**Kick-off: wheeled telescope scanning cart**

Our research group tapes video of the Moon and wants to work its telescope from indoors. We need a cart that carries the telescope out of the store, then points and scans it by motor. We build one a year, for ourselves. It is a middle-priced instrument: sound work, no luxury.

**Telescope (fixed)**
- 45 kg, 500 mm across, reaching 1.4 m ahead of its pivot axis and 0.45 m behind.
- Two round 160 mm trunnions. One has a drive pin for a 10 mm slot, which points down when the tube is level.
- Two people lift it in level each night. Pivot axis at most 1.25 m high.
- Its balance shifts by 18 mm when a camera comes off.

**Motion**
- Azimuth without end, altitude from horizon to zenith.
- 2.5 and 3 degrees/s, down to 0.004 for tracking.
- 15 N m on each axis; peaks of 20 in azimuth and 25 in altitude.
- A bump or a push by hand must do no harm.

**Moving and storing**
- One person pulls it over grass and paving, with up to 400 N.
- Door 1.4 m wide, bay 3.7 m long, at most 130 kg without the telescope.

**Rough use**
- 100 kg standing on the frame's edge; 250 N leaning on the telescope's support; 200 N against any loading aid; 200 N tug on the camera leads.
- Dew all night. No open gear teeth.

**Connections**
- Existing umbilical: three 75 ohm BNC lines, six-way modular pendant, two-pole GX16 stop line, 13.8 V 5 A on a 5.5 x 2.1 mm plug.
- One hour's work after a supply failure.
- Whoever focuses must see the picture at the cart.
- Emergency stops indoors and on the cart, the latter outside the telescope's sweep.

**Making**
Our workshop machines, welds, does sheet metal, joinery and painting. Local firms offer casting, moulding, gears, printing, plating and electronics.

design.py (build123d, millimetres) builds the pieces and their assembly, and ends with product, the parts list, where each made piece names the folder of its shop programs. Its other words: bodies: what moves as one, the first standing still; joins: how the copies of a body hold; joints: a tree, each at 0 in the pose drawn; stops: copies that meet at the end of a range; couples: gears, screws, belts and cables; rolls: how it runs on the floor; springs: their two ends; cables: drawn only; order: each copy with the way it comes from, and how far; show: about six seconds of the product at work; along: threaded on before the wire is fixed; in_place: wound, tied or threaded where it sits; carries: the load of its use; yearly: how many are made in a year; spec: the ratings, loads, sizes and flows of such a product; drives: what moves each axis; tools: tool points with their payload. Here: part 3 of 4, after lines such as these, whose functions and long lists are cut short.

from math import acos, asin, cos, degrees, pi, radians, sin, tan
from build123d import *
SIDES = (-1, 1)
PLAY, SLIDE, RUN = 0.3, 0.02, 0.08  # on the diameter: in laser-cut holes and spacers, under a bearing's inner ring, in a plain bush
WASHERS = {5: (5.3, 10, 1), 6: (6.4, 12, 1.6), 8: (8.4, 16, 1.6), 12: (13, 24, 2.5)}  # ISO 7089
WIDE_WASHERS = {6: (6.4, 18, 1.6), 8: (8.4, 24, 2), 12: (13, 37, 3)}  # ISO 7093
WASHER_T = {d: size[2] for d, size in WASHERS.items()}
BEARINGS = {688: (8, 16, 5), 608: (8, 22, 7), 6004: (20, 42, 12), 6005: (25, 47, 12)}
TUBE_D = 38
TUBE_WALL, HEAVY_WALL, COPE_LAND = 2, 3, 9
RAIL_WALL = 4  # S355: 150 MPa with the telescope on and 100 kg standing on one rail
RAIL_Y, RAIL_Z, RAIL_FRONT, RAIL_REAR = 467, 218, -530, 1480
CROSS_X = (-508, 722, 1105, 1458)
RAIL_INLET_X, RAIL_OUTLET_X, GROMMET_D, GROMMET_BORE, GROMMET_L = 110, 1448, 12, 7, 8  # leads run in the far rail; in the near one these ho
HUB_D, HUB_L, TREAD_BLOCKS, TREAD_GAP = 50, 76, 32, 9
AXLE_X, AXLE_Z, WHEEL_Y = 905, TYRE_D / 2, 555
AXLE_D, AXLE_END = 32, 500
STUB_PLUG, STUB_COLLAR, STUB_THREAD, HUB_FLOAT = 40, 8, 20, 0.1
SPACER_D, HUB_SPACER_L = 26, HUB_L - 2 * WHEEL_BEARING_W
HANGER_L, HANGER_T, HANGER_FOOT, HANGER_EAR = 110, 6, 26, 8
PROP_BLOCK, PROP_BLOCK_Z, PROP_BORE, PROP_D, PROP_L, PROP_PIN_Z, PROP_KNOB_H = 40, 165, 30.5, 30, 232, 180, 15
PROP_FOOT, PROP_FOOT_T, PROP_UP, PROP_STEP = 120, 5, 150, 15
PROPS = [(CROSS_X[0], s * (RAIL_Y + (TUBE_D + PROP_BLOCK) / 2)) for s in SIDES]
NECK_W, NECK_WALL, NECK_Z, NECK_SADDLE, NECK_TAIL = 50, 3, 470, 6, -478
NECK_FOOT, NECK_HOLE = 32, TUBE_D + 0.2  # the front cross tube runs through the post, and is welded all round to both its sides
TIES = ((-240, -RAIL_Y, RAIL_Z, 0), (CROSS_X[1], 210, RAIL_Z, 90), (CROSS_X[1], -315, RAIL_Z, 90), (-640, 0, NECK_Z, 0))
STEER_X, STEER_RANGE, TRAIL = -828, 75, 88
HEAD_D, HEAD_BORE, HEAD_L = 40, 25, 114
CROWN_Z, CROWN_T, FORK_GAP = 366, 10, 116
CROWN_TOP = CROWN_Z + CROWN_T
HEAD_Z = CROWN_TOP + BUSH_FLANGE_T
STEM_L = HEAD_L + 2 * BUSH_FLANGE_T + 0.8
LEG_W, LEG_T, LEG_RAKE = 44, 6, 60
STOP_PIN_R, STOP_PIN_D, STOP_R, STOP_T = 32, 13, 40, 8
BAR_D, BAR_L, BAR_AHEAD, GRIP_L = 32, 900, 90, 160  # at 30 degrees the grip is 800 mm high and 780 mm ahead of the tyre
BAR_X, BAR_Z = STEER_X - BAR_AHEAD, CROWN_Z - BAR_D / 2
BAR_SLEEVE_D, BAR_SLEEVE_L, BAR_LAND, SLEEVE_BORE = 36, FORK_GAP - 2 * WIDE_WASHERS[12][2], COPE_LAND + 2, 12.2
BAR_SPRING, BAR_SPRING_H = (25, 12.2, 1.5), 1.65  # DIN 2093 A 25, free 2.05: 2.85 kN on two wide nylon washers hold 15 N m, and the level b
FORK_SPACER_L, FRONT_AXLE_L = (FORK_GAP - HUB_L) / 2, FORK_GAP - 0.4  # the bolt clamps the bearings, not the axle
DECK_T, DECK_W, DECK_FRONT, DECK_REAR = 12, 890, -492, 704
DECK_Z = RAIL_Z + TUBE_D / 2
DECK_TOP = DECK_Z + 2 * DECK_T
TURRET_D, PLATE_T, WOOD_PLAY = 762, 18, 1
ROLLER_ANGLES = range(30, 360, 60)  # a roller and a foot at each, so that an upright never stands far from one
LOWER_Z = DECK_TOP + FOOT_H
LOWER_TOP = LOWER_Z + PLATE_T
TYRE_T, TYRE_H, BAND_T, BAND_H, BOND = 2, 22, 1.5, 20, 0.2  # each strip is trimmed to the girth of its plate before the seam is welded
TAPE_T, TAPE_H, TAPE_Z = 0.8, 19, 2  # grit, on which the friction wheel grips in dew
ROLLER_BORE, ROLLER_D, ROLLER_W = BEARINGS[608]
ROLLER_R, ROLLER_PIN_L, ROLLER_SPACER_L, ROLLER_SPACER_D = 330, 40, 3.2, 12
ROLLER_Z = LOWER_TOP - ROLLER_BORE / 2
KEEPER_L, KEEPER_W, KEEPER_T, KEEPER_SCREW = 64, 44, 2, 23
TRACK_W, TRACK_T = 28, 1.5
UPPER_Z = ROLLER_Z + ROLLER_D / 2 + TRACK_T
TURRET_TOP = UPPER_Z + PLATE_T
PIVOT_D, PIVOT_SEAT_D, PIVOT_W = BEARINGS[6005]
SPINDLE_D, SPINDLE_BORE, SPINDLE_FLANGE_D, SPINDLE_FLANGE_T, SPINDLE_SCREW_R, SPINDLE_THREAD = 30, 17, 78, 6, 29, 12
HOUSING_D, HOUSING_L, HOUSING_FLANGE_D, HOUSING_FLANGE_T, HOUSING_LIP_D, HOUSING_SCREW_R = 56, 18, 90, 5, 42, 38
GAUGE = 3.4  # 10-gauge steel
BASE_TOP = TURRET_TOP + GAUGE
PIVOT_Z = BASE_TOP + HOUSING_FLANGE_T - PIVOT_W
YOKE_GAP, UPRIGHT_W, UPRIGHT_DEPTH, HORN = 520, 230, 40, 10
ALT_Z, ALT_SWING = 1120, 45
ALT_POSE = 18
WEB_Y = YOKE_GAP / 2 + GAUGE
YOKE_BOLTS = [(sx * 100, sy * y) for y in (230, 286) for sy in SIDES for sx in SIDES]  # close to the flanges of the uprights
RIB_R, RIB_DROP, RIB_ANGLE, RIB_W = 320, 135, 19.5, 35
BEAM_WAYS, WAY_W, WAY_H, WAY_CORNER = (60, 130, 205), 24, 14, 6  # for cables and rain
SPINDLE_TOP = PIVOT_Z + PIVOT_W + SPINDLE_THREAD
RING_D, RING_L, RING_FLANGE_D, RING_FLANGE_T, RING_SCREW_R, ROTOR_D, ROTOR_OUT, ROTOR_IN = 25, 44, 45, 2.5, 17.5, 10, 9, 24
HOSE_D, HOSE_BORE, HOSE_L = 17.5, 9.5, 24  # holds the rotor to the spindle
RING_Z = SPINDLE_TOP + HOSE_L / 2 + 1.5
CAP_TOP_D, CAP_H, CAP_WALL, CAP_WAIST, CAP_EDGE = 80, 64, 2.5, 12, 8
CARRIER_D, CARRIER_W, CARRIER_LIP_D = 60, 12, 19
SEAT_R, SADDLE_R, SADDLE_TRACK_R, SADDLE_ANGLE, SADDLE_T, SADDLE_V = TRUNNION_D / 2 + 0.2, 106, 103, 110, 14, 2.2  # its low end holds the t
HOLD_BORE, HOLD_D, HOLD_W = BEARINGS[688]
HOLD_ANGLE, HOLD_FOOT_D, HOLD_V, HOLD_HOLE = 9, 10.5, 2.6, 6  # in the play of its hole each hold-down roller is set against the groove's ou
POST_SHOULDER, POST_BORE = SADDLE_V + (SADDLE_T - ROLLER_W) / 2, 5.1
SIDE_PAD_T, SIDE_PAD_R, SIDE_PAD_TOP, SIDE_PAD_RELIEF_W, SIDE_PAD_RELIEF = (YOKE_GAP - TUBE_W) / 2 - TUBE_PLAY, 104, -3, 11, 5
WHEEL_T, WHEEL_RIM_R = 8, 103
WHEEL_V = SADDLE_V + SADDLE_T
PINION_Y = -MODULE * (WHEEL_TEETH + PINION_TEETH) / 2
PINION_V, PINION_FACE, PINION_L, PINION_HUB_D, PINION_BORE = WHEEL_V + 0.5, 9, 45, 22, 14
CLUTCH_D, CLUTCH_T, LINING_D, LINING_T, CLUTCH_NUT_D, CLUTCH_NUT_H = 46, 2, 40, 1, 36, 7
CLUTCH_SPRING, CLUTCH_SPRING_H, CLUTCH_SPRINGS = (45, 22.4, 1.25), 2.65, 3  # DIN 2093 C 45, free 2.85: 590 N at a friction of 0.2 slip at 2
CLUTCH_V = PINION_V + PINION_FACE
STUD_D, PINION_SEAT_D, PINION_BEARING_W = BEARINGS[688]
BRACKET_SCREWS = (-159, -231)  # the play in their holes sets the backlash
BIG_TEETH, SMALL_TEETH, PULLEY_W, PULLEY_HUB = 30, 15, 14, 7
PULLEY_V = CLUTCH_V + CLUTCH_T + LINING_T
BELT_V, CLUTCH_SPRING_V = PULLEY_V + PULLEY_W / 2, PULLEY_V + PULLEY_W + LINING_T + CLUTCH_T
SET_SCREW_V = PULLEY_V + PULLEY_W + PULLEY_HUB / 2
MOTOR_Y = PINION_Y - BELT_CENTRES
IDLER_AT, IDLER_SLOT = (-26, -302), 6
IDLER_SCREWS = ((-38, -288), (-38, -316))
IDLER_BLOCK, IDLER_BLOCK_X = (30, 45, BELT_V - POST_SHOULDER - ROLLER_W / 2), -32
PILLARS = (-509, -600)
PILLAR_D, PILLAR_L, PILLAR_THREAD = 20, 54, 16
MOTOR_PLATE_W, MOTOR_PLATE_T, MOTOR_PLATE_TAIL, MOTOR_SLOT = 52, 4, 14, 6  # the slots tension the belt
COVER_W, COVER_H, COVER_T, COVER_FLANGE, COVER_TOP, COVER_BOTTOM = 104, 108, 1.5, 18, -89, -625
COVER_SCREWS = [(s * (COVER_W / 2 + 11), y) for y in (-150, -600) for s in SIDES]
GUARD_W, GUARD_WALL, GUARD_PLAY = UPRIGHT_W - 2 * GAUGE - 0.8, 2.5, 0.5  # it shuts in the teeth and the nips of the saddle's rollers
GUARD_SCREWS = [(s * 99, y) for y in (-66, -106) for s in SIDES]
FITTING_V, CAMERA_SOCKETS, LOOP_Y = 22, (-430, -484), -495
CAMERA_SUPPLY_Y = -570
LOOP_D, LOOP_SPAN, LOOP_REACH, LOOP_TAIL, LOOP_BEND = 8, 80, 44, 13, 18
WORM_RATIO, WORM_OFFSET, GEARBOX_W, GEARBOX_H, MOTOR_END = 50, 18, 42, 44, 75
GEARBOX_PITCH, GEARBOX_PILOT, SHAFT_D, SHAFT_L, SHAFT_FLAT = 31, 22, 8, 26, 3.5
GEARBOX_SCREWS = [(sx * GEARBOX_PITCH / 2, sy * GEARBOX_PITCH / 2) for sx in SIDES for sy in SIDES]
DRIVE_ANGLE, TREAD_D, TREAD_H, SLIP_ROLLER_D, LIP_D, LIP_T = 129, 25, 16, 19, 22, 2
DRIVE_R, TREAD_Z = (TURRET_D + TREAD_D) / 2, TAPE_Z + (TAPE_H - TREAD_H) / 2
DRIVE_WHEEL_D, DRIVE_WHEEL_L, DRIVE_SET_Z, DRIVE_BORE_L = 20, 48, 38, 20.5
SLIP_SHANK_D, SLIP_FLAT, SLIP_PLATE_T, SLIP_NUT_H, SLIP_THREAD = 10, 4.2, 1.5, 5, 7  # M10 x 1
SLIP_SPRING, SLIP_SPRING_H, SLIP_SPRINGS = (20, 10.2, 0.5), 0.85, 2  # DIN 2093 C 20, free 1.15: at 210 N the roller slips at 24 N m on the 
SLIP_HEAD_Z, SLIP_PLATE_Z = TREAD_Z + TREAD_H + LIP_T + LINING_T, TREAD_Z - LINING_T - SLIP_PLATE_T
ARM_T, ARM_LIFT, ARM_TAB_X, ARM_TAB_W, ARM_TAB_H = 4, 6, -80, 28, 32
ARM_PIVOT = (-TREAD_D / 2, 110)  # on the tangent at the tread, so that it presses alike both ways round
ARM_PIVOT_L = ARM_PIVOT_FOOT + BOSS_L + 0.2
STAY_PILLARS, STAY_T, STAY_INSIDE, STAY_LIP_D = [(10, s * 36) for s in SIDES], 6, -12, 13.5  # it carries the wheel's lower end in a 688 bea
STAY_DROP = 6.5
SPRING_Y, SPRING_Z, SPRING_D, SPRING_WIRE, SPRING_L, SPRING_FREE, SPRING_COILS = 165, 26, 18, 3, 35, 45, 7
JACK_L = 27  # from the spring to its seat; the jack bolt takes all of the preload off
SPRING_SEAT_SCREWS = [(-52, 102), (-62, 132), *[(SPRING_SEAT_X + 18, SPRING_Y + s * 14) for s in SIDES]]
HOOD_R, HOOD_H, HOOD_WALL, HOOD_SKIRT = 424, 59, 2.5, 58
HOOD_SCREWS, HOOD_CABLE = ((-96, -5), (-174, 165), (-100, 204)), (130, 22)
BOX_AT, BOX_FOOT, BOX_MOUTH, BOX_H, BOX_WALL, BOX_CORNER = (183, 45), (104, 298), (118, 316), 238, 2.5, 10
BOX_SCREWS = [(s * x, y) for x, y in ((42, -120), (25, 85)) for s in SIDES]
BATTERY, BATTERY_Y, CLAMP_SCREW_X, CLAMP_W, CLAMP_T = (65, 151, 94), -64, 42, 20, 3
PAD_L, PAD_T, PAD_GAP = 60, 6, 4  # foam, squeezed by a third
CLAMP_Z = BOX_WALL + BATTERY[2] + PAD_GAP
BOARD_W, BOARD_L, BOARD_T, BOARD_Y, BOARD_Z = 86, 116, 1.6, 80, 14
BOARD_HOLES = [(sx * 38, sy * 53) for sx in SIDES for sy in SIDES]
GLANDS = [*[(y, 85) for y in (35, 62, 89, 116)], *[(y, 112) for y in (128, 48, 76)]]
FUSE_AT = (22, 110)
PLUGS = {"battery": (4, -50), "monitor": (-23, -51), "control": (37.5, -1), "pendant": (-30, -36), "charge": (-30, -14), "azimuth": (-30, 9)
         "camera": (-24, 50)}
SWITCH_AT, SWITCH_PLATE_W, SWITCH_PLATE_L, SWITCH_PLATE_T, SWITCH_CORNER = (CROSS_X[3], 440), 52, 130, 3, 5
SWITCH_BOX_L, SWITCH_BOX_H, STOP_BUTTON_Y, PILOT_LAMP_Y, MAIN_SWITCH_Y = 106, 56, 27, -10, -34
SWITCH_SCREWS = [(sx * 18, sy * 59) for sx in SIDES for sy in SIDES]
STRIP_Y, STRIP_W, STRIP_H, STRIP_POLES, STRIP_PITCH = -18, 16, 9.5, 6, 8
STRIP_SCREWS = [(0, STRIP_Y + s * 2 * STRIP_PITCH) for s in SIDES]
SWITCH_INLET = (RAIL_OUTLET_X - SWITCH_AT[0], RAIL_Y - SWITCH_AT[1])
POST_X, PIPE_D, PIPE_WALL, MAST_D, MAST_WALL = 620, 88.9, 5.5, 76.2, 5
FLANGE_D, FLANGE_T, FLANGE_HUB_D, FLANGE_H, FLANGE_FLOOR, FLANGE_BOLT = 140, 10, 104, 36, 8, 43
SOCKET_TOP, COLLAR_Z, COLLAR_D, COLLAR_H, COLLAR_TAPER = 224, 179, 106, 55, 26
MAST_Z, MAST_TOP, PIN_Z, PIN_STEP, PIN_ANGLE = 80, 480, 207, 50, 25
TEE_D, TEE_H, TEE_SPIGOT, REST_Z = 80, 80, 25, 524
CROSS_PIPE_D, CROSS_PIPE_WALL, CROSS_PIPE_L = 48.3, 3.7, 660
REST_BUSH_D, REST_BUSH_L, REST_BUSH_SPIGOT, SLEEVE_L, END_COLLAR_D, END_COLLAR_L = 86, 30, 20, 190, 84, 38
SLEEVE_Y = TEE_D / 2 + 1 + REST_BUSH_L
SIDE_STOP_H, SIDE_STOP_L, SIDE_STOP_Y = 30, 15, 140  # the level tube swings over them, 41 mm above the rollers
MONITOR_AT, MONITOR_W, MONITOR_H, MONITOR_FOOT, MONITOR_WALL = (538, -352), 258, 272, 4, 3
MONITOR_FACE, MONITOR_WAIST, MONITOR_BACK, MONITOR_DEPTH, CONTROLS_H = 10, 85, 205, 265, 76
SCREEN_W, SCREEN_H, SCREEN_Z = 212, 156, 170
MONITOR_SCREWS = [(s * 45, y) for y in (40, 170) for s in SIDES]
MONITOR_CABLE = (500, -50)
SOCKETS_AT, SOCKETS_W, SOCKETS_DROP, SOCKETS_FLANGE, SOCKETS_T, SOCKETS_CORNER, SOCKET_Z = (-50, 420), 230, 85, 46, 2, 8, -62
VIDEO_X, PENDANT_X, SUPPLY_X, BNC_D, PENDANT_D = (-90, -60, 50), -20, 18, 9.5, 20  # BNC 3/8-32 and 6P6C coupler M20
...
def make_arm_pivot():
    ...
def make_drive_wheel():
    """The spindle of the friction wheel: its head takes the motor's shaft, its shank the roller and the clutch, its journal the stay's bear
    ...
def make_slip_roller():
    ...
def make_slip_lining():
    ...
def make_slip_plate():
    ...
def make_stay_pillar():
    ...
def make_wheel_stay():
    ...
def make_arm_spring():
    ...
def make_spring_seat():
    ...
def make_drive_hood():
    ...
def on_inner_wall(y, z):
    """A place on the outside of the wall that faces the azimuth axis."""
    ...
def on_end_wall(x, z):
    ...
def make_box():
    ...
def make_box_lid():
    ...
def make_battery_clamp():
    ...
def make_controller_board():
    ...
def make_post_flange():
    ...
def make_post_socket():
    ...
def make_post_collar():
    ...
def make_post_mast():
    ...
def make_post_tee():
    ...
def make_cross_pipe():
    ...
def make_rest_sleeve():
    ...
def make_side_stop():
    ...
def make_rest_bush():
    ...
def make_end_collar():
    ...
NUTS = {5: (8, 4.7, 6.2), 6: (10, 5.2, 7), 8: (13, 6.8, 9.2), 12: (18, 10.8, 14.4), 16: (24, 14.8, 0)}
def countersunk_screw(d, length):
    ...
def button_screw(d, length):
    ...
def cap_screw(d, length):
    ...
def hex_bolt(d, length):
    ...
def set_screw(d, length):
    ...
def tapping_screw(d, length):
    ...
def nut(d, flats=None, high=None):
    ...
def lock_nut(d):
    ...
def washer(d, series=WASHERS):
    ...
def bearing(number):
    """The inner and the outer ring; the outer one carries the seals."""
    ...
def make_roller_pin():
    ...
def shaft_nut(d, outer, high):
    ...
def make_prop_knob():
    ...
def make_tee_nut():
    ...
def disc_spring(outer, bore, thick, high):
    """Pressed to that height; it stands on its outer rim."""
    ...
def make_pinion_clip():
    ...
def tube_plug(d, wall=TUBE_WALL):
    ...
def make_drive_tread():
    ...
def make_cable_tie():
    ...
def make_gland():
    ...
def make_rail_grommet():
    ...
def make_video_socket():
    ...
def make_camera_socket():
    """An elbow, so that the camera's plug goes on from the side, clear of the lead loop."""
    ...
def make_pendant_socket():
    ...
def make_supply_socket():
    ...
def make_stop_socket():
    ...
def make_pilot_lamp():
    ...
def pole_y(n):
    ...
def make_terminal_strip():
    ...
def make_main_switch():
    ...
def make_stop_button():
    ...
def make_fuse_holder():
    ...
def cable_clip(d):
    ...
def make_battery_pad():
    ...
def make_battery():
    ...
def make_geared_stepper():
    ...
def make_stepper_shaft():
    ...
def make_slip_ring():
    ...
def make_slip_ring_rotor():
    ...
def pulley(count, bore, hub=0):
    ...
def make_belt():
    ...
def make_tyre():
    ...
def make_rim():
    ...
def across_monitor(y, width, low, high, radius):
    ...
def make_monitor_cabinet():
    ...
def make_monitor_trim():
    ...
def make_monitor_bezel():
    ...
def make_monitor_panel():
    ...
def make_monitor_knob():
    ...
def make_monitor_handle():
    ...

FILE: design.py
def make_monitor_aerial():
    with BuildPart() as aerial:
        rod((0, 0, 0), UP, 16, 12)
        for x, d in ((0, 8), (-130, 6), (-170, 4)):
            rod((x, 0, 7), LEFT, d, 130 if x == 0 else 40)
        rod((-208, 0, 7), LEFT, 8, 6)
    return aerial.part


def make_picture_tube():
    face = lambda y: across_monitor(y, SCREEN_W + 14, -SCREEN_H / 2 - 7, SCREEN_H / 2 + 7, 22)
    with BuildPart() as tube:
        extrude(face(0), 42, dir=FAR)
        with Locations((0, 1200, 0)):
            Sphere(1200, mode=Mode.INTERSECT)
        loft([face(42), across_monitor(95, 150, -58, 58, 40), across_monitor(150, 44, -22, 22, 21)])
        rod((0, 150, 0), FAR, 20, 92)
        block((MONITOR_WALL - MONITOR_W / 2, 16, 40), (MONITOR_W / 2 - MONITOR_WALL, 19, 60))
        block((MONITOR_WALL - MONITOR_W / 2, 16, -60), (MONITOR_W / 2 - MONITOR_WALL, 19, -40))
    return tube.part


def make_deflection_coil():
    with BuildPart() as coil:
        revolve(section((20, 0), (68, 0), (68, 8), (44, 24), (44, 40), (20, 40)), Axis.Z)
    return coil.part


def make_monitor_chassis():
    with BuildPart() as chassis:
        block((-100, 22, 0), (100, 192, 1.6))
        block((-95, 120, 1.6), (-40, 165, 46))  # transformer
        block((30, 26, 1.6), (95, 75, 34))  # tuner
        rod((70, 140, 1.6), UP, 38, 62)  # line transformer
        for x, y in ((-70, 70), (-45, 85), (-10, 60), (5, 110), (20, 150)):
            rod((x, y, 1.6), UP, 16, 26)
        holes(MONITOR_SCREWS, 6)
    return chassis.part


# Places

HEAD = Pos(STEER_X, 0, 0)
FORK_SIDE = FORK_GAP / 2 + LEG_T
FORK_BOLTS = ((STEER_X + TRAIL, AXLE_Z), (BAR_X, BAR_Z))
WHEELS = [seat((AXLE_X, s * WHEEL_Y, AXLE_Z), (0, s, 0), RIGHT) for s in SIDES] + [seat((STEER_X + TRAIL, 0, AXLE_Z), NEAR, RIGHT)]
WHEEL_BEARINGS = [w * Pos(0, 0, z) for w in WHEELS for z in (-HUB_L / 2, HUB_SPACER_L / 2)]
ROLLERS = [seat((*polar(ROLLER_R, a), ROLLER_Z), (*polar(1, a), 0)) for a in ROLLER_ANGLES]
IDLE_SIDE, DRIVE_SIDE = UPRIGHTS = [seat((0, s * WEB_Y, ALT_Z), (0, s, 0), (-s, 0, 0)) for s in SIDES]
CRADLE = DRIVE_SIDE * Rot(0, 0, ALT_POSE)
GUIDE_POSTS = [IDLE_SIDE * Pos(*p) for p in CARRIERS] + [DRIVE_SIDE * Pos(*p) for p in (*SADDLE_ROLLERS, (*IDLER_AT, IDLER_BLOCK[2]))]
HOLD_STUDS = [DRIVE_SIDE * Pos(*p) for p in HOLD_DOWNS]
COUNTERSHAFT, ALT_MOTOR = DRIVE_SIDE * Pos(0, PINION_Y), DRIVE_SIDE * Pos(0, MOTOR_Y)
PINION_BEARINGS = [COUNTERSHAFT * Pos(0, 0, PINION_V + z) for z in (0, PINION_L - PINION_BEARING_W)]
AZ_DRIVE = Rot(0, 0, DRIVE_ANGLE) * Pos(DRIVE_R, 0, TURRET_TOP)
STEPPERS = [AZ_DRIVE * Pos(0, 0, ARM_LIFT + ARM_T), ALT_MOTOR * Pos(0, 0, PILLAR_L + MOTOR_PLATE_T)]
DRIVE_WHEEL = AZ_DRIVE * Pos(0, 0, LOWER_Z - TURRET_TOP)
STAY = DRIVE_WHEEL * Pos(0, 0, -STAY_DROP - STAY_T)
PIVOT = AZ_DRIVE * Pos(*ARM_PIVOT, ARM_T)
SLIP_RING = Pos(0, 0, RING_Z)
SPRING_PEG, JACK = [AZ_DRIVE * seat((x, SPRING_Y, SPRING_Z), way) for x, way in ((ARM_TAB_X, LEFT), (ARM_TAB_X - SPRING_L, RIGHT))]
BOX = Pos(*BOX_AT, TURRET_TOP)
BOARD = BOX * Pos(0, BOARD_Y, BOARD_Z)
POST = Pos(POST_X, 0, DECK_TOP)
COLUMN = POST * Rot(0, 0, PIN_ANGLE)
RESTS = [POST * seat((0, 0, REST_Z), (0, s, 0), DOWN) for s in SIDES]
END_COLLAR_Y = SLEEVE_Y + SLEEVE_L + REST_BUSH_L + 0.5
MONITOR = Pos(*MONITOR_AT, DECK_TOP)
SOCKETS = Pos(*SOCKETS_AT, DECK_Z)
SWITCHES = Pos(*SWITCH_AT, DECK_Z + SWITCH_PLATE_T)
STOP_BUTTON, PILOT_LAMP, MAIN_SWITCH = (SWITCHES * Pos(0, y, SWITCH_BOX_H) for y in (STOP_BUTTON_Y, PILOT_LAMP_Y, MAIN_SWITCH_Y))
GROMMETS = [seat((RAIL_INLET_X, RAIL_Y - TUBE_D / 2, RAIL_Z), NEAR), SWITCHES * Pos(*SWITCH_INLET)]
OVER = Rot(180, 0, 0)


def on_socket_plate(x):
    return SOCKETS * seat((x, 0, SOCKET_Z), FAR)


def on_flange(y):
    return DRIVE_SIDE * seat((-UPRIGHT_W / 2, y, FITTING_V), LEFT, FAR)


def inside_web(upright, point):
    """The place of a screw that goes through an upright from its inner face."""
    return upright * Pos(*point, -GAUGE) * OVER


def behind(place, depth):
    """The place of a nut on the far side of a wall."""
    return place * Pos(0, 0, -depth) * OVER


def stacked(place, n, high):
    """The place of a disc spring in a stack, in which every other one lies upside down."""
    return place * Pos(0, 0, (n + n % 2) * high) * Rot(180 * n, 0, 0)


VIDEO_SOCKETS = [(on_socket_plate(x), SOCKETS_T) for x in VIDEO_X] + [(on_flange(y), GAUGE) for y in CAMERA_SOCKETS]
SUPPLY_SOCKETS = [(on_socket_plate(SUPPLY_X), SOCKETS_T), (on_flange(CAMERA_SUPPLY_Y), GAUGE)]
FORK_NUTS = [seat((x, FORK_SIDE + y, z), FAR) for (x, z), y in zip(FORK_BOLTS, (0, BAR_SPRING_H))]

if __name__ == "__main__":
    side_rail, cross_tube, crush_sleeve, axle_hanger, stub_axle = make_side_rail(), make_cross_tube(), make_crush_sleeve(), make_axle_hanger(), make_stub_axle()
    head_bush, fork_leg, fork_spacer, hub_spacer, tyre, rim = make_head_bush(), make_fork_leg(), make_fork_spacer(), make_hub_spacer(), make_tyre(), make_rim()
    turret_foot, roller_pin, roller_spacer, roller_keeper = make_turret_foot(), make_roller_pin(), make_roller_spacer(), make_roller_keeper()
    roller_post, motor_pillar, side_pad, trunnion_roller = make_roller_post(), make_motor_pillar(), make_side_pad(), make_trunnion_roller()
    hold_down_stud, clutch_plate, clutch_lining, clutch_spring = make_hold_down_stud(), make_clutch_plate(), make_clutch_lining(), disc_spring(*CLUTCH_SPRING, CLUTCH_SPRING_H)
    camera_socket, supply_socket, tee_nut = make_camera_socket(), make_supply_socket(), make_tee_nut()
    geared_stepper, stepper_shaft, gland, video_socket = make_geared_stepper(), make_stepper_shaft(), make_gland(), make_video_socket()
    rest_sleeve, rest_bush, end_collar, monitor_knob, cable_tie = make_rest_sleeve(), make_rest_bush(), make_end_collar(), make_monitor_knob(), make_cable_tie()
    inner, outer = ({number: bearing(number)[k] for number in BEARINGS} for k in (0, 1))
    washers, lock_nuts = {d: washer(d) for d in WASHERS}, {d: lock_nut(d) for d in WASHERS}
    wood_screw, rail_plug, grip_plug = tapping_screw(4.2, 16), tube_plug(TUBE_D, RAIL_WALL), tube_plug(BAR_D)
    middle_bearer, yoke_beam, stay_pillar, slip_lining, rail_grommet = make_middle_bearer(), make_yoke_beam(), make_stay_pillar(), make_slip_lining(), make_rail_grommet()
    prop_sleeve, prop_leg, prop_foot, prop_knob, side_stop = make_prop_sleeve(), make_prop_leg(), make_prop_foot(), make_prop_knob(), make_side_stop()
    under_tube = RAIL_Z - TUBE_D / 2
    assembly = Compound(children=[
        *[seat((RAIL_FRONT, s * RAIL_Y, RAIL_Z), RIGHT, (0, -s, 0)) * side_rail for s in SIDES],  # Side rail
        *[Pos(x, 0, RAIL_Z) * cross_tube for x in CROSS_X],  # Cross tube
        *[Pos(x, 0, RAIL_Z) * middle_bearer for x in BEARER_X[:2]],  # Middle bearer
        Pos(BEARER_X[2], 0, RAIL_Z) * make_rear_bearer(),  # Rear bearer-1
        *[Pos(*p, under_tube) * crush_sleeve for p in DECK_SCREWS + BEARER_FEET],  # Crush sleeve
        Pos(*SWITCH_AT, DECK_Z) * make_switch_plate(),  # Switch plate-1
        *[seat((AXLE_X, s * RAIL_Y + HANGER_T / 2, AXLE_Z), NEAR, RIGHT) * axle_hanger for s in SIDES],  # Axle hanger
        Pos(AXLE_X, 0, AXLE_Z) * make_axle_tube(),  # Axle tube-1

        *[seat((AXLE_X, s * AXLE_END, AXLE_Z), (0, s, 0)) * stub_axle for s in SIDES],  # Stub axle
        *[Pos(x, y, PROP_BLOCK_Z) * Rot(0, 0, 90 - 90 * s) * prop_sleeve for (x, y), s in zip(PROPS, SIDES)],  # Prop sleeve
        *[seat((x, y + s * (PROP_D / 2 + 8), PROP_PIN_Z), (0, s, 0)) * set_screw(6, 8) for (x, y), s in zip(PROPS, SIDES)],  # Prop screw
        *[Pos(x, y, PROP_UP + PROP_FOOT_T) * prop_leg for x, y in PROPS],  # Prop leg
        *[Pos(x, y, PROP_UP) * prop_foot for x, y in PROPS],  # Prop foot
        *[seat((x - PROP_BLOCK / 2, y, PROP_PIN_Z), LEFT) * hex_bolt(8, 60) for x, y in PROPS],  # Prop bolt
        *[seat((x + PROP_BLOCK / 2, y, PROP_PIN_Z), RIGHT) * prop_knob for x, y in PROPS],  # Prop knob
        Pos(CROSS_X[0], 0, RAIL_Z - NECK_FOOT) * make_neck_post(),  # Neck post-1
        HEAD * Pos(0, 0, NECK_Z) * make_neck_arm(),  # Neck arm-1
        HEAD * Pos(0, 0, HEAD_Z) * make_head_tube(),  # Head tube-1
        HEAD * Pos(0, 0, HEAD_Z - 2) * Rot(0, 0, 90) * make_steering_stop(),  # Steering stop-1
        *[HEAD * seat((0, 0, z), way) * head_bush for z, way in ((HEAD_Z, UP), (HEAD_Z + HEAD_L, DOWN))],  # Head bush
        *[seat((x, s * RAIL_Y, RAIL_Z), way) * rail_plug for x, way in ((RAIL_FRONT, LEFT), (RAIL_REAR, RIGHT)) for s in SIDES],  # Tube plug
        seat((NECK_TAIL, 0, NECK_Z), RIGHT) * tube_plug(TUBE_D, HEAVY_WALL),  # Neck plug-1
        *[Pos(x, y, z) * Rot(0, 0, a) * seat((0, 0, 0), LEFT, NEAR) * cable_tie for x, y, z, a in TIES],  # Cable tie
        HEAD * Pos(0, 0, CROWN_Z) * make_fork_crown(),  # Fork crown-1
        *[seat((STEER_X + TRAIL, y, AXLE_Z), NEAR, RIGHT) * fork_leg for y in (-FORK_GAP / 2, FORK_SIDE)],  # Fork leg
        HEAD * Pos(0, 0, CROWN_TOP) * make_fork_stem(),  # Fork stem-1
        HEAD * Pos(-STOP_PIN_R, 0, CROWN_TOP) * cap_screw(8, 10),  # Steering stop screw-1
        HEAD * Pos(0, 0, CROWN_TOP + STEM_L) * washer(8, WIDE_WASHERS),  # Stem washer-1
        HEAD * Pos(0, 0, CROWN_TOP + STEM_L + WIDE_WASHERS[8][2]) * button_screw(8, 16),  # Stem screw-1
        WHEELS[2] * Pos(0, 0, -FRONT_AXLE_L / 2) * make_front_axle(),  # Front axle-1
        *[WHEELS[2] * Pos(0, 0, z) * fork_spacer for z in (HUB_L / 2, -FORK_GAP / 2)],  # Fork spacer
        *[seat((x, -FORK_SIDE, z), NEAR) * hex_bolt(12, 150) for x, z in FORK_BOLTS],  # Fork bolt
        *[p * washers[12] for p in FORK_NUTS],  # Fork washer
        *[p * Pos(0, 0, WASHER_T[12]) * lock_nuts[12] for p in FORK_NUTS],  # Fork nut
        Pos(BAR_X, 0, BAR_Z) * make_drawbar(),  # Drawbar-1
        seat((BAR_X, -BAR_SLEEVE_L / 2, BAR_Z), FAR) * make_drawbar_sleeve(),  # Drawbar sleeve-1
        *[seat((BAR_X, s * BAR_SLEEVE_L / 2, BAR_Z), (0, s, 0)) * washer(12, WIDE_WASHERS) for s in SIDES],  # Friction washer
        seat((BAR_X, FORK_SIDE, BAR_Z), FAR) * disc_spring(*BAR_SPRING, BAR_SPRING_H),  # Drawbar spring-1
        seat((BAR_X - BAR_L, -GRIP_L / 2, BAR_Z), FAR) * make_drawbar_grip(),  # Drawbar grip-1
        *[seat((BAR_X - BAR_L, s * GRIP_L / 2, BAR_Z), (0, s, 0)) * grip_plug for s in SIDES],  # Grip plug
        *[w * tyre for w in WHEELS],  # Tyre
        *[w * rim for w in WHEELS],  # Rim
        *[p * inner[6004] for p in WHEEL_BEARINGS],  # Wheel bearing inner
        *[p * outer[6004] for p in WHEEL_BEARINGS],  # Wheel bearing outer
        *[w * Pos(0, 0, -HUB_SPACER_L / 2) * hub_spacer for w in WHEELS],  # Hub spacer
        *[w * Pos(0, 0, HUB_L / 2 + HUB_FLOAT) * washers[12] for w in WHEELS[:2]],  # Axle washer
        *[w * Pos(0, 0, HUB_L / 2 + HUB_FLOAT + WASHER_T[12]) * lock_nuts[12] for w in WHEELS[:2]],  # Axle nut
        Pos(0, 0, DECK_Z) * make_deck(),  # Deck-1
        Pos(0, 0, DECK_Z + DECK_T) * make_deck_panel(),  # Deck panel-1
        *[Pos(*p, DECK_TOP) * countersunk_screw(8, 75) for p in DECK_SCREWS],  # Deck screw
        *[Pos(*p, under_tube) * OVER * lock_nuts[8] for p in DECK_SCREWS],  # Deck nut
        SOCKETS * make_socket_plate(),  # Socket plate-1
        *[Pos(*p, DECK_Z - SOCKETS_T) * OVER * tapping_screw(4.2, 19) for p in SOCKETS_PILOTS],  # Socket plate screw
        *[on_socket_plate(x) * video_socket for x in VIDEO_X],  # Video socket
        *[on_flange(y) * camera_socket for y in CAMERA_SOCKETS],  # Camera socket
        *[behind(p, wall) * nut(BNC_D, 13, 2.5) for p, wall in VIDEO_SOCKETS],  # Video socket nut
        on_socket_plate(PENDANT_X) * make_pendant_socket(),  # Pendant socket-1
        behind(on_socket_plate(PENDANT_X), SOCKETS_T) * nut(PENDANT_D, 26, 5),  # Pendant socket nut-1
        *[p * supply_socket for p, _ in SUPPLY_SOCKETS],  # Supply socket
        *[behind(p, wall) * nut(8, high=4) for p, wall in SUPPLY_SOCKETS],  # Supply socket nut
        on_socket_plate(STOP_X) * make_stop_socket(),  # Stop socket-1
        behind(on_socket_plate(STOP_X), SOCKETS_T) * nut(STOP_SOCKET_D, high=8),  # Stop socket nut-1
        *[p * rail_grommet for p in GROMMETS],  # Rail grommet
        SWITCHES * make_terminal_strip(),  # Terminal strip-1
        *[SWITCHES * Pos(*p, STRIP_H) * button_screw(3, 12) for p in STRIP_SCREWS],  # Strip screw
        SWITCHES * make_switch_box(),  # Switch box-1
        *[SWITCHES * Pos(*p, BOX_WALL) * button_screw(3, 5) for p in SWITCH_SCREWS],  # Switch box screw
        STOP_BUTTON * make_stop_button(),  # Stop button-1
        behind(STOP_BUTTON, BOX_WALL) * nut(16, high=8),  # Stop button nut-1
        MAIN_SWITCH * make_main_switch(),  # Main switch-1
        MAIN_SWITCH * nut(6, high=3.2),  # Main switch nut-1
        PILOT_LAMP * make_pilot_lamp(),  # Pilot lamp-1
        behind(PILOT_LAMP, BOX_WALL) * nut(8, high=4),  # Pilot lamp nut-1
        *[Pos(*p, DECK_TOP) * turret_foot for p in FEET],  # Turret foot
        Pos(0, 0, LOWER_Z) * make_lower_plate(),  # Lower plate-1
        Pos(0, 0, LOWER_Z - 1) * make_drive_tyre(),  # Drive tyre-1
        Pos(0, 0, LOWER_Z + TAPE_Z) * pipe(TURRET_D, TAPE_T, TAPE_H),  # Grit tape-1
        *[Pos(*p, LOWER_TOP) * countersunk_screw(8, 110) for p in BEARER_FEET],  # Foot screw
        *[Pos(*p, LOWER_TOP) * countersunk_screw(8, 75) for p in DECK_FEET],  # Short foot screw
        *[Pos(*p, DECK_Z) * OVER * washer(8, WIDE_WASHERS) for p in DECK_FEET],  # Foot washer
        *[Pos(*p, z) * OVER * lock_nuts[8] for feet, z in ((BEARER_FEET, under_tube), (DECK_FEET, DECK_Z - WIDE_WASHERS[8][2])) for p in feet],  # Foot nut
        Pos(0, 0, LOWER_Z) * make_spindle(),  # Spindle-1
        *[Pos(*p, LOWER_TOP) * countersunk_screw(6, 25) for p in SPINDLE_SCREWS],  # Spindle screw
        *[r * Pos(0, 0, -ROLLER_PIN_L / 2) * roller_pin for r in ROLLERS],  # Roller pin
        *[r * Pos(0, 0, -ROLLER_W / 2) * inner[608] for r in ROLLERS],  # Turret roller inner
        *[r * Pos(0, 0, -ROLLER_W / 2) * outer[608] for r in ROLLERS],  # Turret roller outer
        *[r * Pos(0, 0, z) * roller_spacer for r in ROLLERS for z in (-ROLLER_W / 2 - ROLLER_SPACER_L, ROLLER_W / 2)],  # Roller spacer
        *[Rot(0, 0, a) * Pos(ROLLER_R, 0, LOWER_TOP) * roller_keeper for a in ROLLER_ANGLES],  # Roller keeper
        *[Pos(*p, LOWER_TOP + KEEPER_T) * wood_screw for p in KEEPER_SCREWS],  # Keeper screw
        Pos(0, 0, UPPER_Z) * make_upper_plate(),  # Upper plate-1
        Pos(0, 0, TURRET_TOP - BAND_H) * make_edge_band(),  # Edge band-1
        Pos(0, 0, UPPER_Z - TRACK_T) * make_roller_track(),  # Roller track-1
        Pos(0, 0, BASE_TOP) * make_bearing_housing(),  # Bearing housing-1
        Pos(0, 0, PIVOT_Z) * inner[6005],  # Pivot bearing inner-1
        Pos(0, 0, PIVOT_Z) * outer[6005],  # Pivot bearing outer-1
        Pos(0, 0, PIVOT_Z + PIVOT_W) * shaft_nut(PIVOT_D, 38, 9),  # Shaft nut-1
        *[Pos(*p, BASE_TOP + HOUSING_FLANGE_T) * cap_screw(5, 10) for p in HOUSING_SCREWS],  # Housing screw
        Pos(0, 0, SPINDLE_TOP - HOSE_L / 2) * pipe(HOSE_D, (HOSE_D - HOSE_BORE) / 2, HOSE_L),  # Rotor coupling-1
        SLIP_RING * make_slip_ring(),  # Slip ring-1
        SLIP_RING * make_slip_ring_rotor(),  # Slip ring rotor-1
        *[SLIP_RING * Pos(*p) * OVER * tapping_screw(2.9, 9.5) for p in RING_SCREWS],  # Slip ring screw
        Pos(0, 0, BASE_TOP) * make_hub_cap(),  # Hub cap-1
        *[Pos(*p, BASE_TOP + CAP_WALL) * button_screw(3, 5) for p in CAP_SCREWS],  # Hub cap screw
        Pos(0, 0, TURRET_TOP) * make_yoke_base(),  # Yoke base-1
        IDLE_SIDE * make_idle_upright(),  # Idle upright-1
        DRIVE_SIDE * make_drive_upright(),  # Drive upright-1
        IDLE_SIDE * Pos(0, RIB_R - RIB_DROP) * make_upright_rib(),  # Upright rib-1
        *[seat((s * UPRIGHT_W / 2, 0, BASE_TOP), (s, 0, 0), (0, s, 0)) * yoke_beam for s in SIDES],  # Yoke beam
        *[Pos(*p, BASE_TOP + WASHER_T[8]) * hex_bolt(8, 25) for p in YOKE_BOLTS],  # Yoke screw
        *[Pos(*p, BASE_TOP) * washers[8] for p in YOKE_BOLTS],  # Yoke washer
        *[Pos(*p, UPPER_Z) * tee_nut for p in YOKE_BOLTS],  # Yoke nut
        *[u * Pos(0, 0, -GAUGE - SIDE_PAD_T) * side_pad for u in UPRIGHTS],  # Side pad
        *[behind(u * Pos(*p), GAUGE + SIDE_PAD_T) * countersunk_screw(4, 12) for u in UPRIGHTS for p in SIDE_PAD_SCREWS],  # Side pad screw
        CRADLE * Pos(0, 0, SADDLE_V) * make_saddle(),  # Saddle-1
        *[p * hold_down_stud for p in HOLD_STUDS],  # Hold-down stud
        *[p * Pos(0, 0, HOLD_V) * inner[688] for p in HOLD_STUDS],  # Hold-down roller inner
        *[p * Pos(0, 0, HOLD_V) * outer[688] for p in HOLD_STUDS],  # Hold-down roller outer
        *[behind(p, GAUGE) * button_screw(5, 10) for p in HOLD_STUDS],  # Hold-down screw
        *[DRIVE_SIDE * Pos(*p) * cap_screw(6, 8) for p in END_STOPS],  # Altitude stop screw
        *[p * Pos(0, 0, POST_SHOULDER + (ROLLER_W - CARRIER_W) / 2) * trunnion_roller for p in GUIDE_POSTS[:2]],  # Trunnion roller
        *[p * roller_post for p in GUIDE_POSTS],  # Roller post
        *[p * Pos(0, 0, POST_SHOULDER) * inner[608] for p in GUIDE_POSTS],  # Guide roller inner
        *[p * Pos(0, 0, POST_SHOULDER) * outer[608] for p in GUIDE_POSTS],  # Guide roller outer
        *[p * Pos(0, 0, POST_SHOULDER + ROLLER_W) * washers[5] for p in GUIDE_POSTS],  # Guide roller washer
        *[behind(p, GAUGE) * button_screw(5, 25) for p in GUIDE_POSTS[:4]],  # Guide roller screw
        *[p * Pos(0, 0, POST_SHOULDER + ROLLER_W + WASHER_T[5]) * lock_nuts[5] for p in GUIDE_POSTS[:4]],  # Guide roller nut
        CRADLE * Pos(0, 0, WHEEL_V) * make_elevation_wheel(),  # Elevation wheel-1
        *[CRADLE * Pos(*p, WHEEL_V + WHEEL_T) * countersunk_screw(5, 16) for p in WHEEL_SCREWS],  # Elevation wheel screw
        COUNTERSHAFT * make_pinion_bracket(),  # Pinion bracket-1
        COUNTERSHAFT * make_pinion_stud(),  # Pinion stud-1
        COUNTERSHAFT * Pos(0, 0, PINION_V) * make_pinion(),  # Pinion-1
        *[p * inner[688] for p in PINION_BEARINGS],  # Pinion bearing inner
        *[p * outer[688] for p in PINION_BEARINGS],  # Pinion bearing outer
        COUNTERSHAFT * Pos(0, 0, PINION_V + PINION_L + 0.15) * make_pinion_clip(),  # Pinion clip-1
        *[inside_web(DRIVE_SIDE, (0, y)) * button_screw(6, 16) for y in (*BRACKET_SCREWS, *PILLARS)],  # Drive screw
        COUNTERSHAFT * Pos(0, 0, PULLEY_V) * pulley(BIG_TEETH, PINION_HUB_D + SLIDE),  # Pinion pulley-1
        *[COUNTERSHAFT * Pos(0, 0, v) * clutch_plate for v in (CLUTCH_V, CLUTCH_SPRING_V - CLUTCH_T)],  # Clutch plate
        *[COUNTERSHAFT * Pos(0, 0, v) * clutch_lining for v in (PULLEY_V - LINING_T, PULLEY_V + PULLEY_W)],  # Clutch lining
        *[stacked(COUNTERSHAFT * Pos(0, 0, CLUTCH_SPRING_V), n, CLUTCH_SPRING_H) * clutch_spring for n in range(CLUTCH_SPRINGS)],  # Clutch spring
        COUNTERSHAFT * Pos(0, 0, CLUTCH_SPRING_V + CLUTCH_SPRINGS * CLUTCH_SPRING_H) * shaft_nut(PINION_HUB_D, CLUTCH_NUT_D, CLUTCH_NUT_H),  # Clutch nut-1
        ALT_MOTOR * Pos(0, 0, PULLEY_V) * pulley(SMALL_TEETH, SHAFT_D, 18),  # Motor pulley-1
        ALT_MOTOR * seat((SHAFT_FLAT + 5, 0, SET_SCREW_V), RIGHT) * set_screw(4, 5),  # Set screw-1
        DRIVE_WHEEL * seat((SHAFT_FLAT + 5, 0, DRIVE_SET_Z), RIGHT) * set_screw(4, 5),  # Set screw-2
        DRIVE_SIDE * Pos(0, 0, BELT_V) * make_belt(),  # Belt-1
        DRIVE_SIDE * Pos(IDLER_BLOCK_X, IDLER_AT[1]) * make_idler_block(),  # Idler block-1
        *[inside_web(DRIVE_SIDE, p) * button_screw(5, 16) for p in IDLER_SCREWS],  # Idler block screw
        GUIDE_POSTS[4] * Pos(0, 0, POST_SHOULDER + ROLLER_W + WASHER_T[5]) * cap_screw(5, 25),  # Idler screw-1
        *[DRIVE_SIDE * Pos(0, y) * motor_pillar for y in PILLARS],  # Motor pillar
        ALT_MOTOR * Pos(0, 0, PILLAR_L) * make_motor_plate(),  # Motor plate-1
        *[DRIVE_SIDE * Pos(0, y, PILLAR_L + MOTOR_PLATE_T) * button_screw(6, 16) for y in PILLARS],  # Motor plate screw
        *[p * geared_stepper for p in STEPPERS],  # Geared stepper
        *[p * stepper_shaft for p in STEPPERS],  # Stepper shaft
        *[behind(s * Pos(*p), ARM_T) * countersunk_screw(4, 12) for s in STEPPERS for p in GEARBOX_SCREWS],  # Gearbox screw
        DRIVE_SIDE * make_sector_guard(),  # Sector guard-1
        *[DRIVE_SIDE * Pos(*p, GUARD_WALL) * button_screw(3, 5) for p in GUARD_SCREWS],  # Guard screw
        DRIVE_SIDE * make_drive_cover(),  # Drive cover-1
        *[DRIVE_SIDE * Pos(*p, COVER_T) * button_screw(3, 5) for p in COVER_SCREWS],  # Cover screw
        on_flange(LOOP_Y) * make_lead_loop(),  # Lead loop-1
        *[p * nut(LOOP_D) for y in LOOP_HOLES for p in (on_flange(y), behind(on_flange(y), GAUGE))],  # Loop nut
        AZ_DRIVE * Pos(0, 0, ARM_LIFT) * make_drive_arm(),  # Drive arm-1
        AZ_DRIVE * Pos(*ARM_PIVOT, ARM_LIFT) * make_arm_boss(),  # Arm boss-1
        PIVOT * make_arm_pivot(),  # Arm pivot-1
        behind(PIVOT, ARM_T) * hex_bolt(8, 50),  # Arm screw-1
        PIVOT * Pos(0, 0, ARM_PIVOT_L) * washers[8],  # Arm washer-1
        PIVOT * Pos(0, 0, ARM_PIVOT_L + WASHER_T[8]) * lock_nuts[8],  # Arm nut-1
        *[STAY * Pos(*at, STAY_T) * stay_pillar for at in STAY_PILLARS],  # Stay pillar
        STAY * make_wheel_stay(),  # Wheel stay-1
        STAY * Pos(0, 0, STAY_T - HOLD_W) * inner[688],  # Stay bearing inner-1
        STAY * Pos(0, 0, STAY_T - HOLD_W) * outer[688],  # Stay bearing outer-1
        *[p * button_screw(6, 16) for p in [STEPPERS[0] * Pos(*at) for at in STAY_PILLARS] + [behind(STAY * Pos(*at), 0) for at in STAY_PILLARS]],  # Stay screw
        DRIVE_WHEEL * make_drive_wheel(),  # Drive wheel-1
        DRIVE_WHEEL * Pos(0, 0, TREAD_Z) * make_slip_roller(),  # Slip roller-1
        DRIVE_WHEEL * Pos(0, 0, TREAD_Z) * make_drive_tread(),  # Drive tread-1
        *[DRIVE_WHEEL * Pos(0, 0, z - LINING_T) * slip_lining for z in (SLIP_HEAD_Z, TREAD_Z)],  # Slip lining
        DRIVE_WHEEL * Pos(0, 0, SLIP_PLATE_Z) * make_slip_plate(),  # Slip plate-1
        *[stacked(behind(DRIVE_WHEEL, -SLIP_PLATE_Z - SLIP_SPRING_H), n + 1, SLIP_SPRING_H) * disc_spring(*SLIP_SPRING, SLIP_SPRING_H) for n in range(SLIP_SPRINGS)],  # Slip spring
        behind(DRIVE_WHEEL, SLIP_SPRINGS * SLIP_SPRING_H - SLIP_PLATE_Z) * nut(SLIP_SHANK_D, 16, SLIP_NUT_H),  # Slip nut-1
        SPRING_PEG * make_arm_spring(),  # Arm spring-1
        AZ_DRIVE * make_spring_seat(),  # Spring seat-1
        SPRING_PEG * cap_screw(6, 12),  # Spring peg-1
        behind(SPRING_PEG, ARM_T) * lock_nuts[6],  # Spring peg nut-1
        JACK * hex_bolt(6, 40),  # Jack bolt-1
        behind(JACK, 0) * washer(6, WIDE_WASHERS),  # Jack washer-1
        *[behind(JACK, depth) * nut(6) for depth in (WIDE_WASHERS[6][2], JACK_L - NUTS[6][1], JACK_L + ARM_T)],  # Jack nut
        *[AZ_DRIVE * Pos(*p, ARM_T) * tapping_screw(4.2, 19) for p in SPRING_SEAT_SCREWS],  # Spring seat screw
        AZ_DRIVE * make_drive_hood(),  # Drive hood-1
        *[AZ_DRIVE * Pos(*p, HOOD_WALL) * wood_screw for p in HOOD_SCREWS],  # Hood screw
        BOX * make_box(),  # Box-1
        BOX * Pos(0, 0, BOX_H) * make_box_lid(),  # Box lid-1
        *[BOX * Pos(*p, BOX_WALL) * wood_screw for p in BOX_SCREWS],  # Box screw
        BOX * Pos(0, BATTERY_Y, BOX_WALL) * make_battery(),  # Battery-1
        BOX * Pos(0, BATTERY_Y, CLAMP_Z) * make_battery_clamp(),  # Battery clamp-1
        BOX * Pos(0, BATTERY_Y, CLAMP_Z - PAD_T) * make_battery_pad(),  # Battery pad-1
        *[BOX * Pos(s * CLAMP_SCREW_X, BATTERY_Y, CLAMP_Z + CLAMP_T) * wood_screw for s in SIDES],  # Clamp screw
        BOARD * make_controller_board(),  # Controller board-1
        *[BOARD * Pos(*p, BOARD_T) * tapping_screw(2.9, 9.5) for p in BOARD_HOLES],  # Board screw
        *[BOX * on_inner_wall(*at) * gland for at in GLANDS],  # Gland
        *[behind(BOX * on_inner_wall(*at), BOX_WALL) * nut(12, high=6) for at in GLANDS],  # Gland nut
        BOX * on_end_wall(*FUSE_AT) * make_fuse_holder(),  # Fuse holder-1
        behind(BOX * on_end_wall(*FUSE_AT), BOX_WALL) * nut(12, high=6),  # Fuse holder nut-1
        *[p * cable_clip(d) for p, d in CLIPS if d == MOTOR_CABLE],  # Motor clip
        *[p * cable_clip(d) for p, d in CLIPS if d == SMALL_CABLE],  # Small clip
        *[p * Pos(CLIP_SCREW, 0, 2 * CLIP_WALL) * tapping_screw(4.2, 13) for p, _ in CLIPS],  # Clip screw
        POST * make_post_flange(),  # Post flange-1
        *[Pos(*p, DECK_TOP + FLANGE_T) * hex_bolt(6, 45) for p in POST_BOLTS],  # Flange bolt
        *[Pos(*p, DECK_Z) * OVER * washers[6] for p in POST_BOLTS],  # Flange washer
        *[Pos(*p, DECK_Z - WASHER_T[6]) * OVER * lock_nuts[6] for p in POST_BOLTS],  # Flange nut
        COLUMN * Pos(0, 0, FLANGE_FLOOR) * make_post_socket(),  # Post socket-1
        COLUMN * Pos(0, 0, COLLAR_Z) * make_post_collar(),  # Post collar-1
        COLUMN * Pos(0, 0, MAST_Z) * make_post_mast(),  # Post mast-1
        POST * Pos(0, 0, MAST_TOP) * make_post_tee(),  # Post tee-1
        *[COLUMN * seat((0, s * COLLAR_D / 2, PIN_Z), (0, s, 0)) * washers[8] for s in SIDES],  # Post washer
        COLUMN * seat((0, -COLLAR_D / 2 - WASHER_T[8], PIN_Z), NEAR) * hex_bolt(8, 120),  # Post bolt-1
        COLUMN * seat((0, COLLAR_D / 2 + WASHER_T[8], PIN_Z), FAR) * lock_nuts[8],  # Post nut-1

        RESTS[1] * Pos(0, 0, -CROSS_PIPE_L / 2) * make_cross_pipe(),  # Cross pipe-1
        *[r * Pos(0, 0, SLEEVE_Y) * rest_sleeve for r in RESTS],  # Rest sleeve
        *[r * Pos(0, 0, SIDE_STOP_Y) * side_stop for r in RESTS],  # Side stop
        *[r * seat((0, 0, y), way) * rest_bush for r in RESTS for y, way in ((SLEEVE_Y, UP), (SLEEVE_Y + SLEEVE_L, DOWN))],  # Rest bush
        *[r * Pos(0, 0, END_COLLAR_Y) * end_collar for r in RESTS],  # End collar
        *[r * seat((CROSS_PIPE_D / 2 + 16, 0, END_COLLAR_Y + END_COLLAR_L / 2), RIGHT) * set_screw(8, 16) for r in RESTS],  # Collar screw
        MONITOR * make_monitor_cabinet(),  # Monitor cabinet-1
        MONITOR * make_monitor_trim(),  # Monitor trim-1
        MONITOR * make_monitor_bezel(),  # Monitor bezel-1
        MONITOR * make_monitor_panel(),  # Monitor panel-1
        *[MONITOR * seat((x, -3, z), NEAR) * monitor_knob for x, z in ((42, 48), (100, 42))],  # Monitor knob
        MONITOR * Pos(-30, MONITOR_WAIST - 10, MONITOR_H) * make_monitor_handle(),  # Monitor handle-1
        MONITOR * Pos(108, 50, MONITOR_H) * make_monitor_aerial(),  # Monitor aerial-1
        MONITOR * Pos(0, 7.6, SCREEN_Z) * make_picture_tube(),  # Picture tube-1
        MONITOR * seat((0, 157.6, SCREEN_Z), FAR) * make_deflection_coil(),  # Deflection coil-1
        MONITOR * Pos(0, 0, 14) * make_monitor_chassis(),  # Monitor chassis-1
        *[Pos(*p, DECK_Z) * OVER * washers[5] for p in MONITOR_BOLTS],  # Monitor washer
        *[Pos(*p, DECK_Z - WASHER_T[5]) * OVER * cap_screw(5, 35) for p in MONITOR_BOLTS],  # Monitor screw
    ])


# The product


def copies(name, *numbers):
    return [f"{name}-{n}" for n in numbers]


def first(name, count):
    return copies(name, *range(1, count + 1))


def one(*names):
    return [f"{name}-1" for name in names]


def point(place, *local):
    return list((place * Pos(*(local or (0, 0, 0)))).position)


def heading(place, local=UP):
    return list(Vector(point(place, *local)) - place.position)


def made(finish, material, *names):
    return {name: {"folder": name.lower().replace(" ", "_").replace("-", "_"), "material": material, "finish": finish} for name in names}


def bought(what, *names, **more):
    return {name: {"bought": what, **more} for name in names}


def thread(male, d, pitch, start, end, at=(0, 0)):
    return {"male": male, "d": d, "pitch": pitch, "from": [*at, start], "to": [*at, end]}


def hinge(name, on, place, span=None, **more):
    return {"name": name, "type": "hinge", "on": on, "moves": name, "at": point(place), "axis": heading(place), **({"range": span} if span else {}), **more}


def put(names, way=UP, travel=60, **more):
    return {"put": [names] if isinstance(names, str) else names, "from": list(way), "travel": travel, **more}


def group(name, *steps):
    return {"group": name, "steps": list(steps)}


def start(*names):
    return {"put": list(names)}


def back(way):
    return [-v for v in way]


def rings(name, n):
    return [f"{name} inner-{n}", f"{name} outer-{n}"]


def wheel_steps(n):
    out = heading(WHEELS[n - 1])
    return [start(f"Tyre-{n}", f"Rim-{n}"), put(rings("Wheel bearing", 2 * n - 1), back(out), 20), put(f"Hub spacer-{n}", out, 80), put(rings("Wheel bearing", 2 * n), out, 20)]


def turret_roller_steps(n):
    out = heading(ROLLERS[n - 1])
    return [group(f"roller {n}", start(*rings("Turret roller", n)), put(f"Roller pin-{n}", out, 40), put(f"Roller spacer-{2 * n - 1}", back(out), 25), put(f"Roller spacer-{2 * n}", out, 25)),
            put(f"@roller {n}", UP, 25)]


def roller_screw_steps(n, out):
    return [put(f"Guide roller screw-{n}", back(out), 30), put(f"Guide roller washer-{n}", out, 40), put(f"Guide roller nut-{n}", out, 40)]


def trunnion_roller_steps(n):
    return [group(f"guide {n}", start(f"Trunnion roller-{n}"), put(rings("Guide roller", n), NEAR, 15), put(f"Roller post-{n}", FAR, 20)), put(f"@guide {n}", NEAR, 45),
            *roller_screw_steps(n, NEAR)]


def hold_down_steps(n):
    return [group(f"hold-down {n}", start(f"Hold-down stud-{n}"), put(rings("Hold-down roller", n), FAR, 12)), put(f"@hold-down {n}", FAR, 45), put(f"Hold-down screw-{n}", NEAR, 20)]


def saddle_roller_steps(n):
    x, y = SADDLE_ROLLERS[n - 3]
    return [group(f"guide {n}", start(f"Roller post-{n}"), put(rings("Guide roller", n), FAR, 15)),
            {"put": [f"@guide {n}"], "path": [heading(DRIVE_SIDE, (x / 25, y / 25, 0)), [0, 45, 0]]}, *roller_screw_steps(n, FAR)]


def rest_steps(n):
    out = heading(RESTS[n - 1])
    return [group(f"rest {n}", start(f"Rest sleeve-{n}"), put(f"Side stop-{n}", out, 130), put(f"Rest bush-{2 * n - 1}", back(out), 30), put(f"Rest bush-{2 * n}", out, 30)),
            put(f"@rest {n}", out, 330), put(f"End collar-{n}", out, 50), put(f"Collar screw-{n}", DOWN, 25)]


def via(body, place, *stations):
    """Stations of a cable on one body: a point and the way the cable runs there."""
    return [[body, point(place, *p), heading(place, way)] for p, way in stations]


def cable(d, *runs, finish="black rubber"):
    return {"d": d, "finish": finish, "through": [station for run in runs for station in run]}


def through_clip(n, way=FAR):
    place, d = CLIPS[n]
    return via("frame" if n < len(DECK_CLIPS) else "turret", place, ((0, 0, d / 2 + CLIP_WALL), way))


def up_the_spindle(lead, z, side=90):
    """From that side in a loop down to height z, and up the hollow spindle to the slip ring; the six leads lie in a ring, each at its angle."""
    (x, y), (dx, dy) = polar(LEAD_PITCH, lead), polar(1, side)
    return via("frame", WORLD, ((x + LEAD_LOOP * dx, y + LEAD_LOOP * dy, z), (-dx, -dy, 0)), *[((x, y, at), UP) for at in (DECK_Z, LOWER_Z - SPINDLE_FLANGE_T, RING_Z - ROTOR_OUT)])


def off_the_socket(x, depth):
    return via("frame", SOCKETS, ((x, -depth, SOCKET_Z), NEAR))


def off_the_ring(lead, to, way):
    """From the top of the slip ring in an arch to that point."""
    return via("turret", SLIP_RING, ((*polar(LEAD_PITCH, lead), RING_L), UP), ((*to, RING_L + 26), way))


def under_the_beam(side, y, way):
    return via("turret", WORLD, ((side * (UPRIGHT_W + GAUGE) / 2, y, BASE_TOP + WAY_H / 2), way))


def through_gland(n, plug, *between):
    """From outside, through a gland of the box, to a plug on the board."""
    y, z = GLANDS[n]
    return (via("turret", BOX * on_inner_wall(y, z), ((0, 0, 26), DOWN), ((0, 0, -9), DOWN))
            + via("turret", BOX, *(between or [((-22, y, z - 23), DOWN)])) + via("turret", BOARD, ((*PLUGS[plug], BOARD_T), DOWN)))


def into_plug(plug, side):
    return via("turret", BOARD, *[((PLUGS[plug][0] + 2 * side, PLUGS[plug][1], z), DOWN) for z in (30, BOARD_T)])


def camera_line(n):
    socket, drop = CAMERA_SOCKETS[n], -UPRIGHT_W / 2 + 48 - 10 * n
    return cable(SMALL_CABLE, off_the_ring(240 - 60 * n, (-34, 10 + 14 * n), (-1, 0.5, 0)), under_the_beam(-1, BEAM_WAYS[1] + 4 * SIDES[n], (-1, 0.4, 0)), through_clip(7 + n, NEAR),
                 via("turret", WORLD, ((-150 + 12 * n, 270, 360 + 20 * n), (0, 1, 0.3)), ((-95, 316 + 8 * n, 385 + 12 * n), RIGHT)),
                 via("turret", DRIVE_SIDE, ((drop, -660, FITTING_V + 22), FAR), ((drop, socket - 28, FITTING_V), FAR), ((-UPRIGHT_W / 2 + 14, socket, FITTING_V), LEFT)))


def camera_supply_line():
    return cable(SMALL_CABLE, via("turret", DRIVE_SIDE, ((13 - UPRIGHT_W / 2, CAMERA_SUPPLY_Y, FITTING_V), RIGHT), ((-86, CAMERA_SUPPLY_Y - 18, FITTING_V), NEAR), ((-90, -690, 46), NEAR)),
                 via("turret", WORLD, ((125, 322, 365), (1, 0, -1))), through_clip(9, NEAR), under_the_beam(1, BEAM_WAYS[2], (-1, -0.4, 0)), via("turret", WORLD, ((72, 182, 390), UP)),
                 through_gland(4, "camera"))


def to_the_monitor(clip, side):
    """Under the bearer, through a clip and up through the deck."""
    x, y = MONITOR_CABLE[0] + 6 * side, MONITOR_CABLE[1]
    return (via("frame", WORLD, ((BEARER_X[1], MONITOR_CLIPS[clip - 4][1], 185), RIGHT)) + through_clip(clip, (0, side, 0))
            + via("frame", WORLD, ((x, y + 70, 200), NEAR) if side > 0 else ((x - 70, y, 200), RIGHT), ((x, y, DECK_Z), UP), ((x, y, DECK_TOP + 10), UP))
            + via("frame", MONITOR, ((x - MONITOR_AT[0], MONITOR_BACK, 50), NEAR)))


def through_the_rail(side, pole):
    """In at the far rail's side, along it, and up into the switch box to the terminal strip."""
    off = side * LEAD_PITCH / 2
    return (via("frame", WORLD, *[((RAIL_INLET_X + off, RAIL_Y - TUBE_D / 2 + y, RAIL_Z), FAR) for y in (-8, GROMMET_L)],
                *[((x, RAIL_Y + 6 - off, RAIL_Z - 6 - off), RIGHT) for x in (RAIL_INLET_X + 30, RAIL_OUTLET_X - 24)])
            + via("frame", GROMMETS[1], ((off, 0, -GROMMET_L), UP), ((off, 0, 3), UP))
            + via("frame", SWITCHES, ((off - 17, SWITCH_INLET[1] - 16, 16), NEAR), ((-STRIP_W / 2, pole_y(pole), STRIP_H / 2), RIGHT)))


def switch_wire(pole, place, x, depth):
    """From a pole of the terminal strip to a tag of lamp or switch."""
    return cable(THIN_WIRE, via("frame", SWITCHES, ((STRIP_W / 2, pole_y(pole), STRIP_H / 2), RIGHT), ((STRIP_W - x / 2, pole_y(pole), STRIP_H + 3), UP)),
                 via("frame", place, ((x, 0, -depth), UP)), finish="red plastic")


def reverse(run):
    return [[body, at, back(way)] for body, at, way in run[::-1]]


WORLD = Pos(0, 0, 0)
LEAD_PITCH, LEAD_LOOP = SMALL_CABLE + 0.2, 70
WHITE, BLUE = "white paint", "#1d1f55 paint"
STEEL, FREE_STEEL, STAINLESS, ALUMINIUM = "mild steel S235", "free-cutting steel 11SMnPb30", "stainless steel 303", "aluminium 6061-T6"
WHEEL_UNIT = "pneumatic wheel 4.00-6, 356 mm, ribbed tyre with shoulder blocks on a steel rim"
STEPPER_UNIT = f"NEMA 17 stepper motor 1.7 A 0.44 N m with {WORM_RATIO}:1 self-locking worm gearbox, 3 N m"
SLIP_RING_UNIT = "sealed capsule slip ring 25 mm, 2 video ways of 75 ohm and 24 ways of 2 A"
MONITOR_UNIT = "portable monochrome CRT monitor 12 V 15 W"
MONITOR_PARTS = one("Monitor cabinet", "Monitor trim", "Monitor bezel", "Monitor panel", "Monitor handle", "Monitor aerial", "Picture tube", "Deflection coil",
                    "Monitor chassis") + first("Monitor knob", 2)
BEARERS = first("Middle bearer", 2) + one("Rear bearer")
ROLLER_NUMBERS = range(1, len(ROLLERS) + 1)
OUTWARD, PIN_WAY = heading(AZ_DRIVE, RIGHT), heading(COLUMN, FAR)
GLAND_WAY, END_WAY = heading(on_inner_wall(*GLANDS[0])), heading(on_end_wall(*FUSE_AT))
BATTERY_TAB = (BATTERY_Y + BATTERY[1] / 2 - 13.6, BOX_WALL + BATTERY[2] + 7)
UNBALANCE = 18  # of the telescope's centre of mass from the altitude axis, with a camera taken off
ALTITUDE_AXIS = seat((0, WEB_Y + SADDLE_V + SADDLE_T / 2, ALT_Z), FAR)

product = {
    "name": "Scanning Telescope Unit: wheeled altitude-azimuth mount",
    "yearly": 1,
    "pieces": {
        **made(WHITE, STEEL, "Cross tube", "Middle bearer", "Rear bearer", "Crush sleeve", "Switch plate", "Axle hanger", "Axle tube", "Stub axle", "Neck post",
               "Neck arm", "Head tube", "Steering stop", "Fork crown", "Fork leg", "Drawbar", "Drawbar sleeve", "Drawbar grip", "Prop sleeve"),
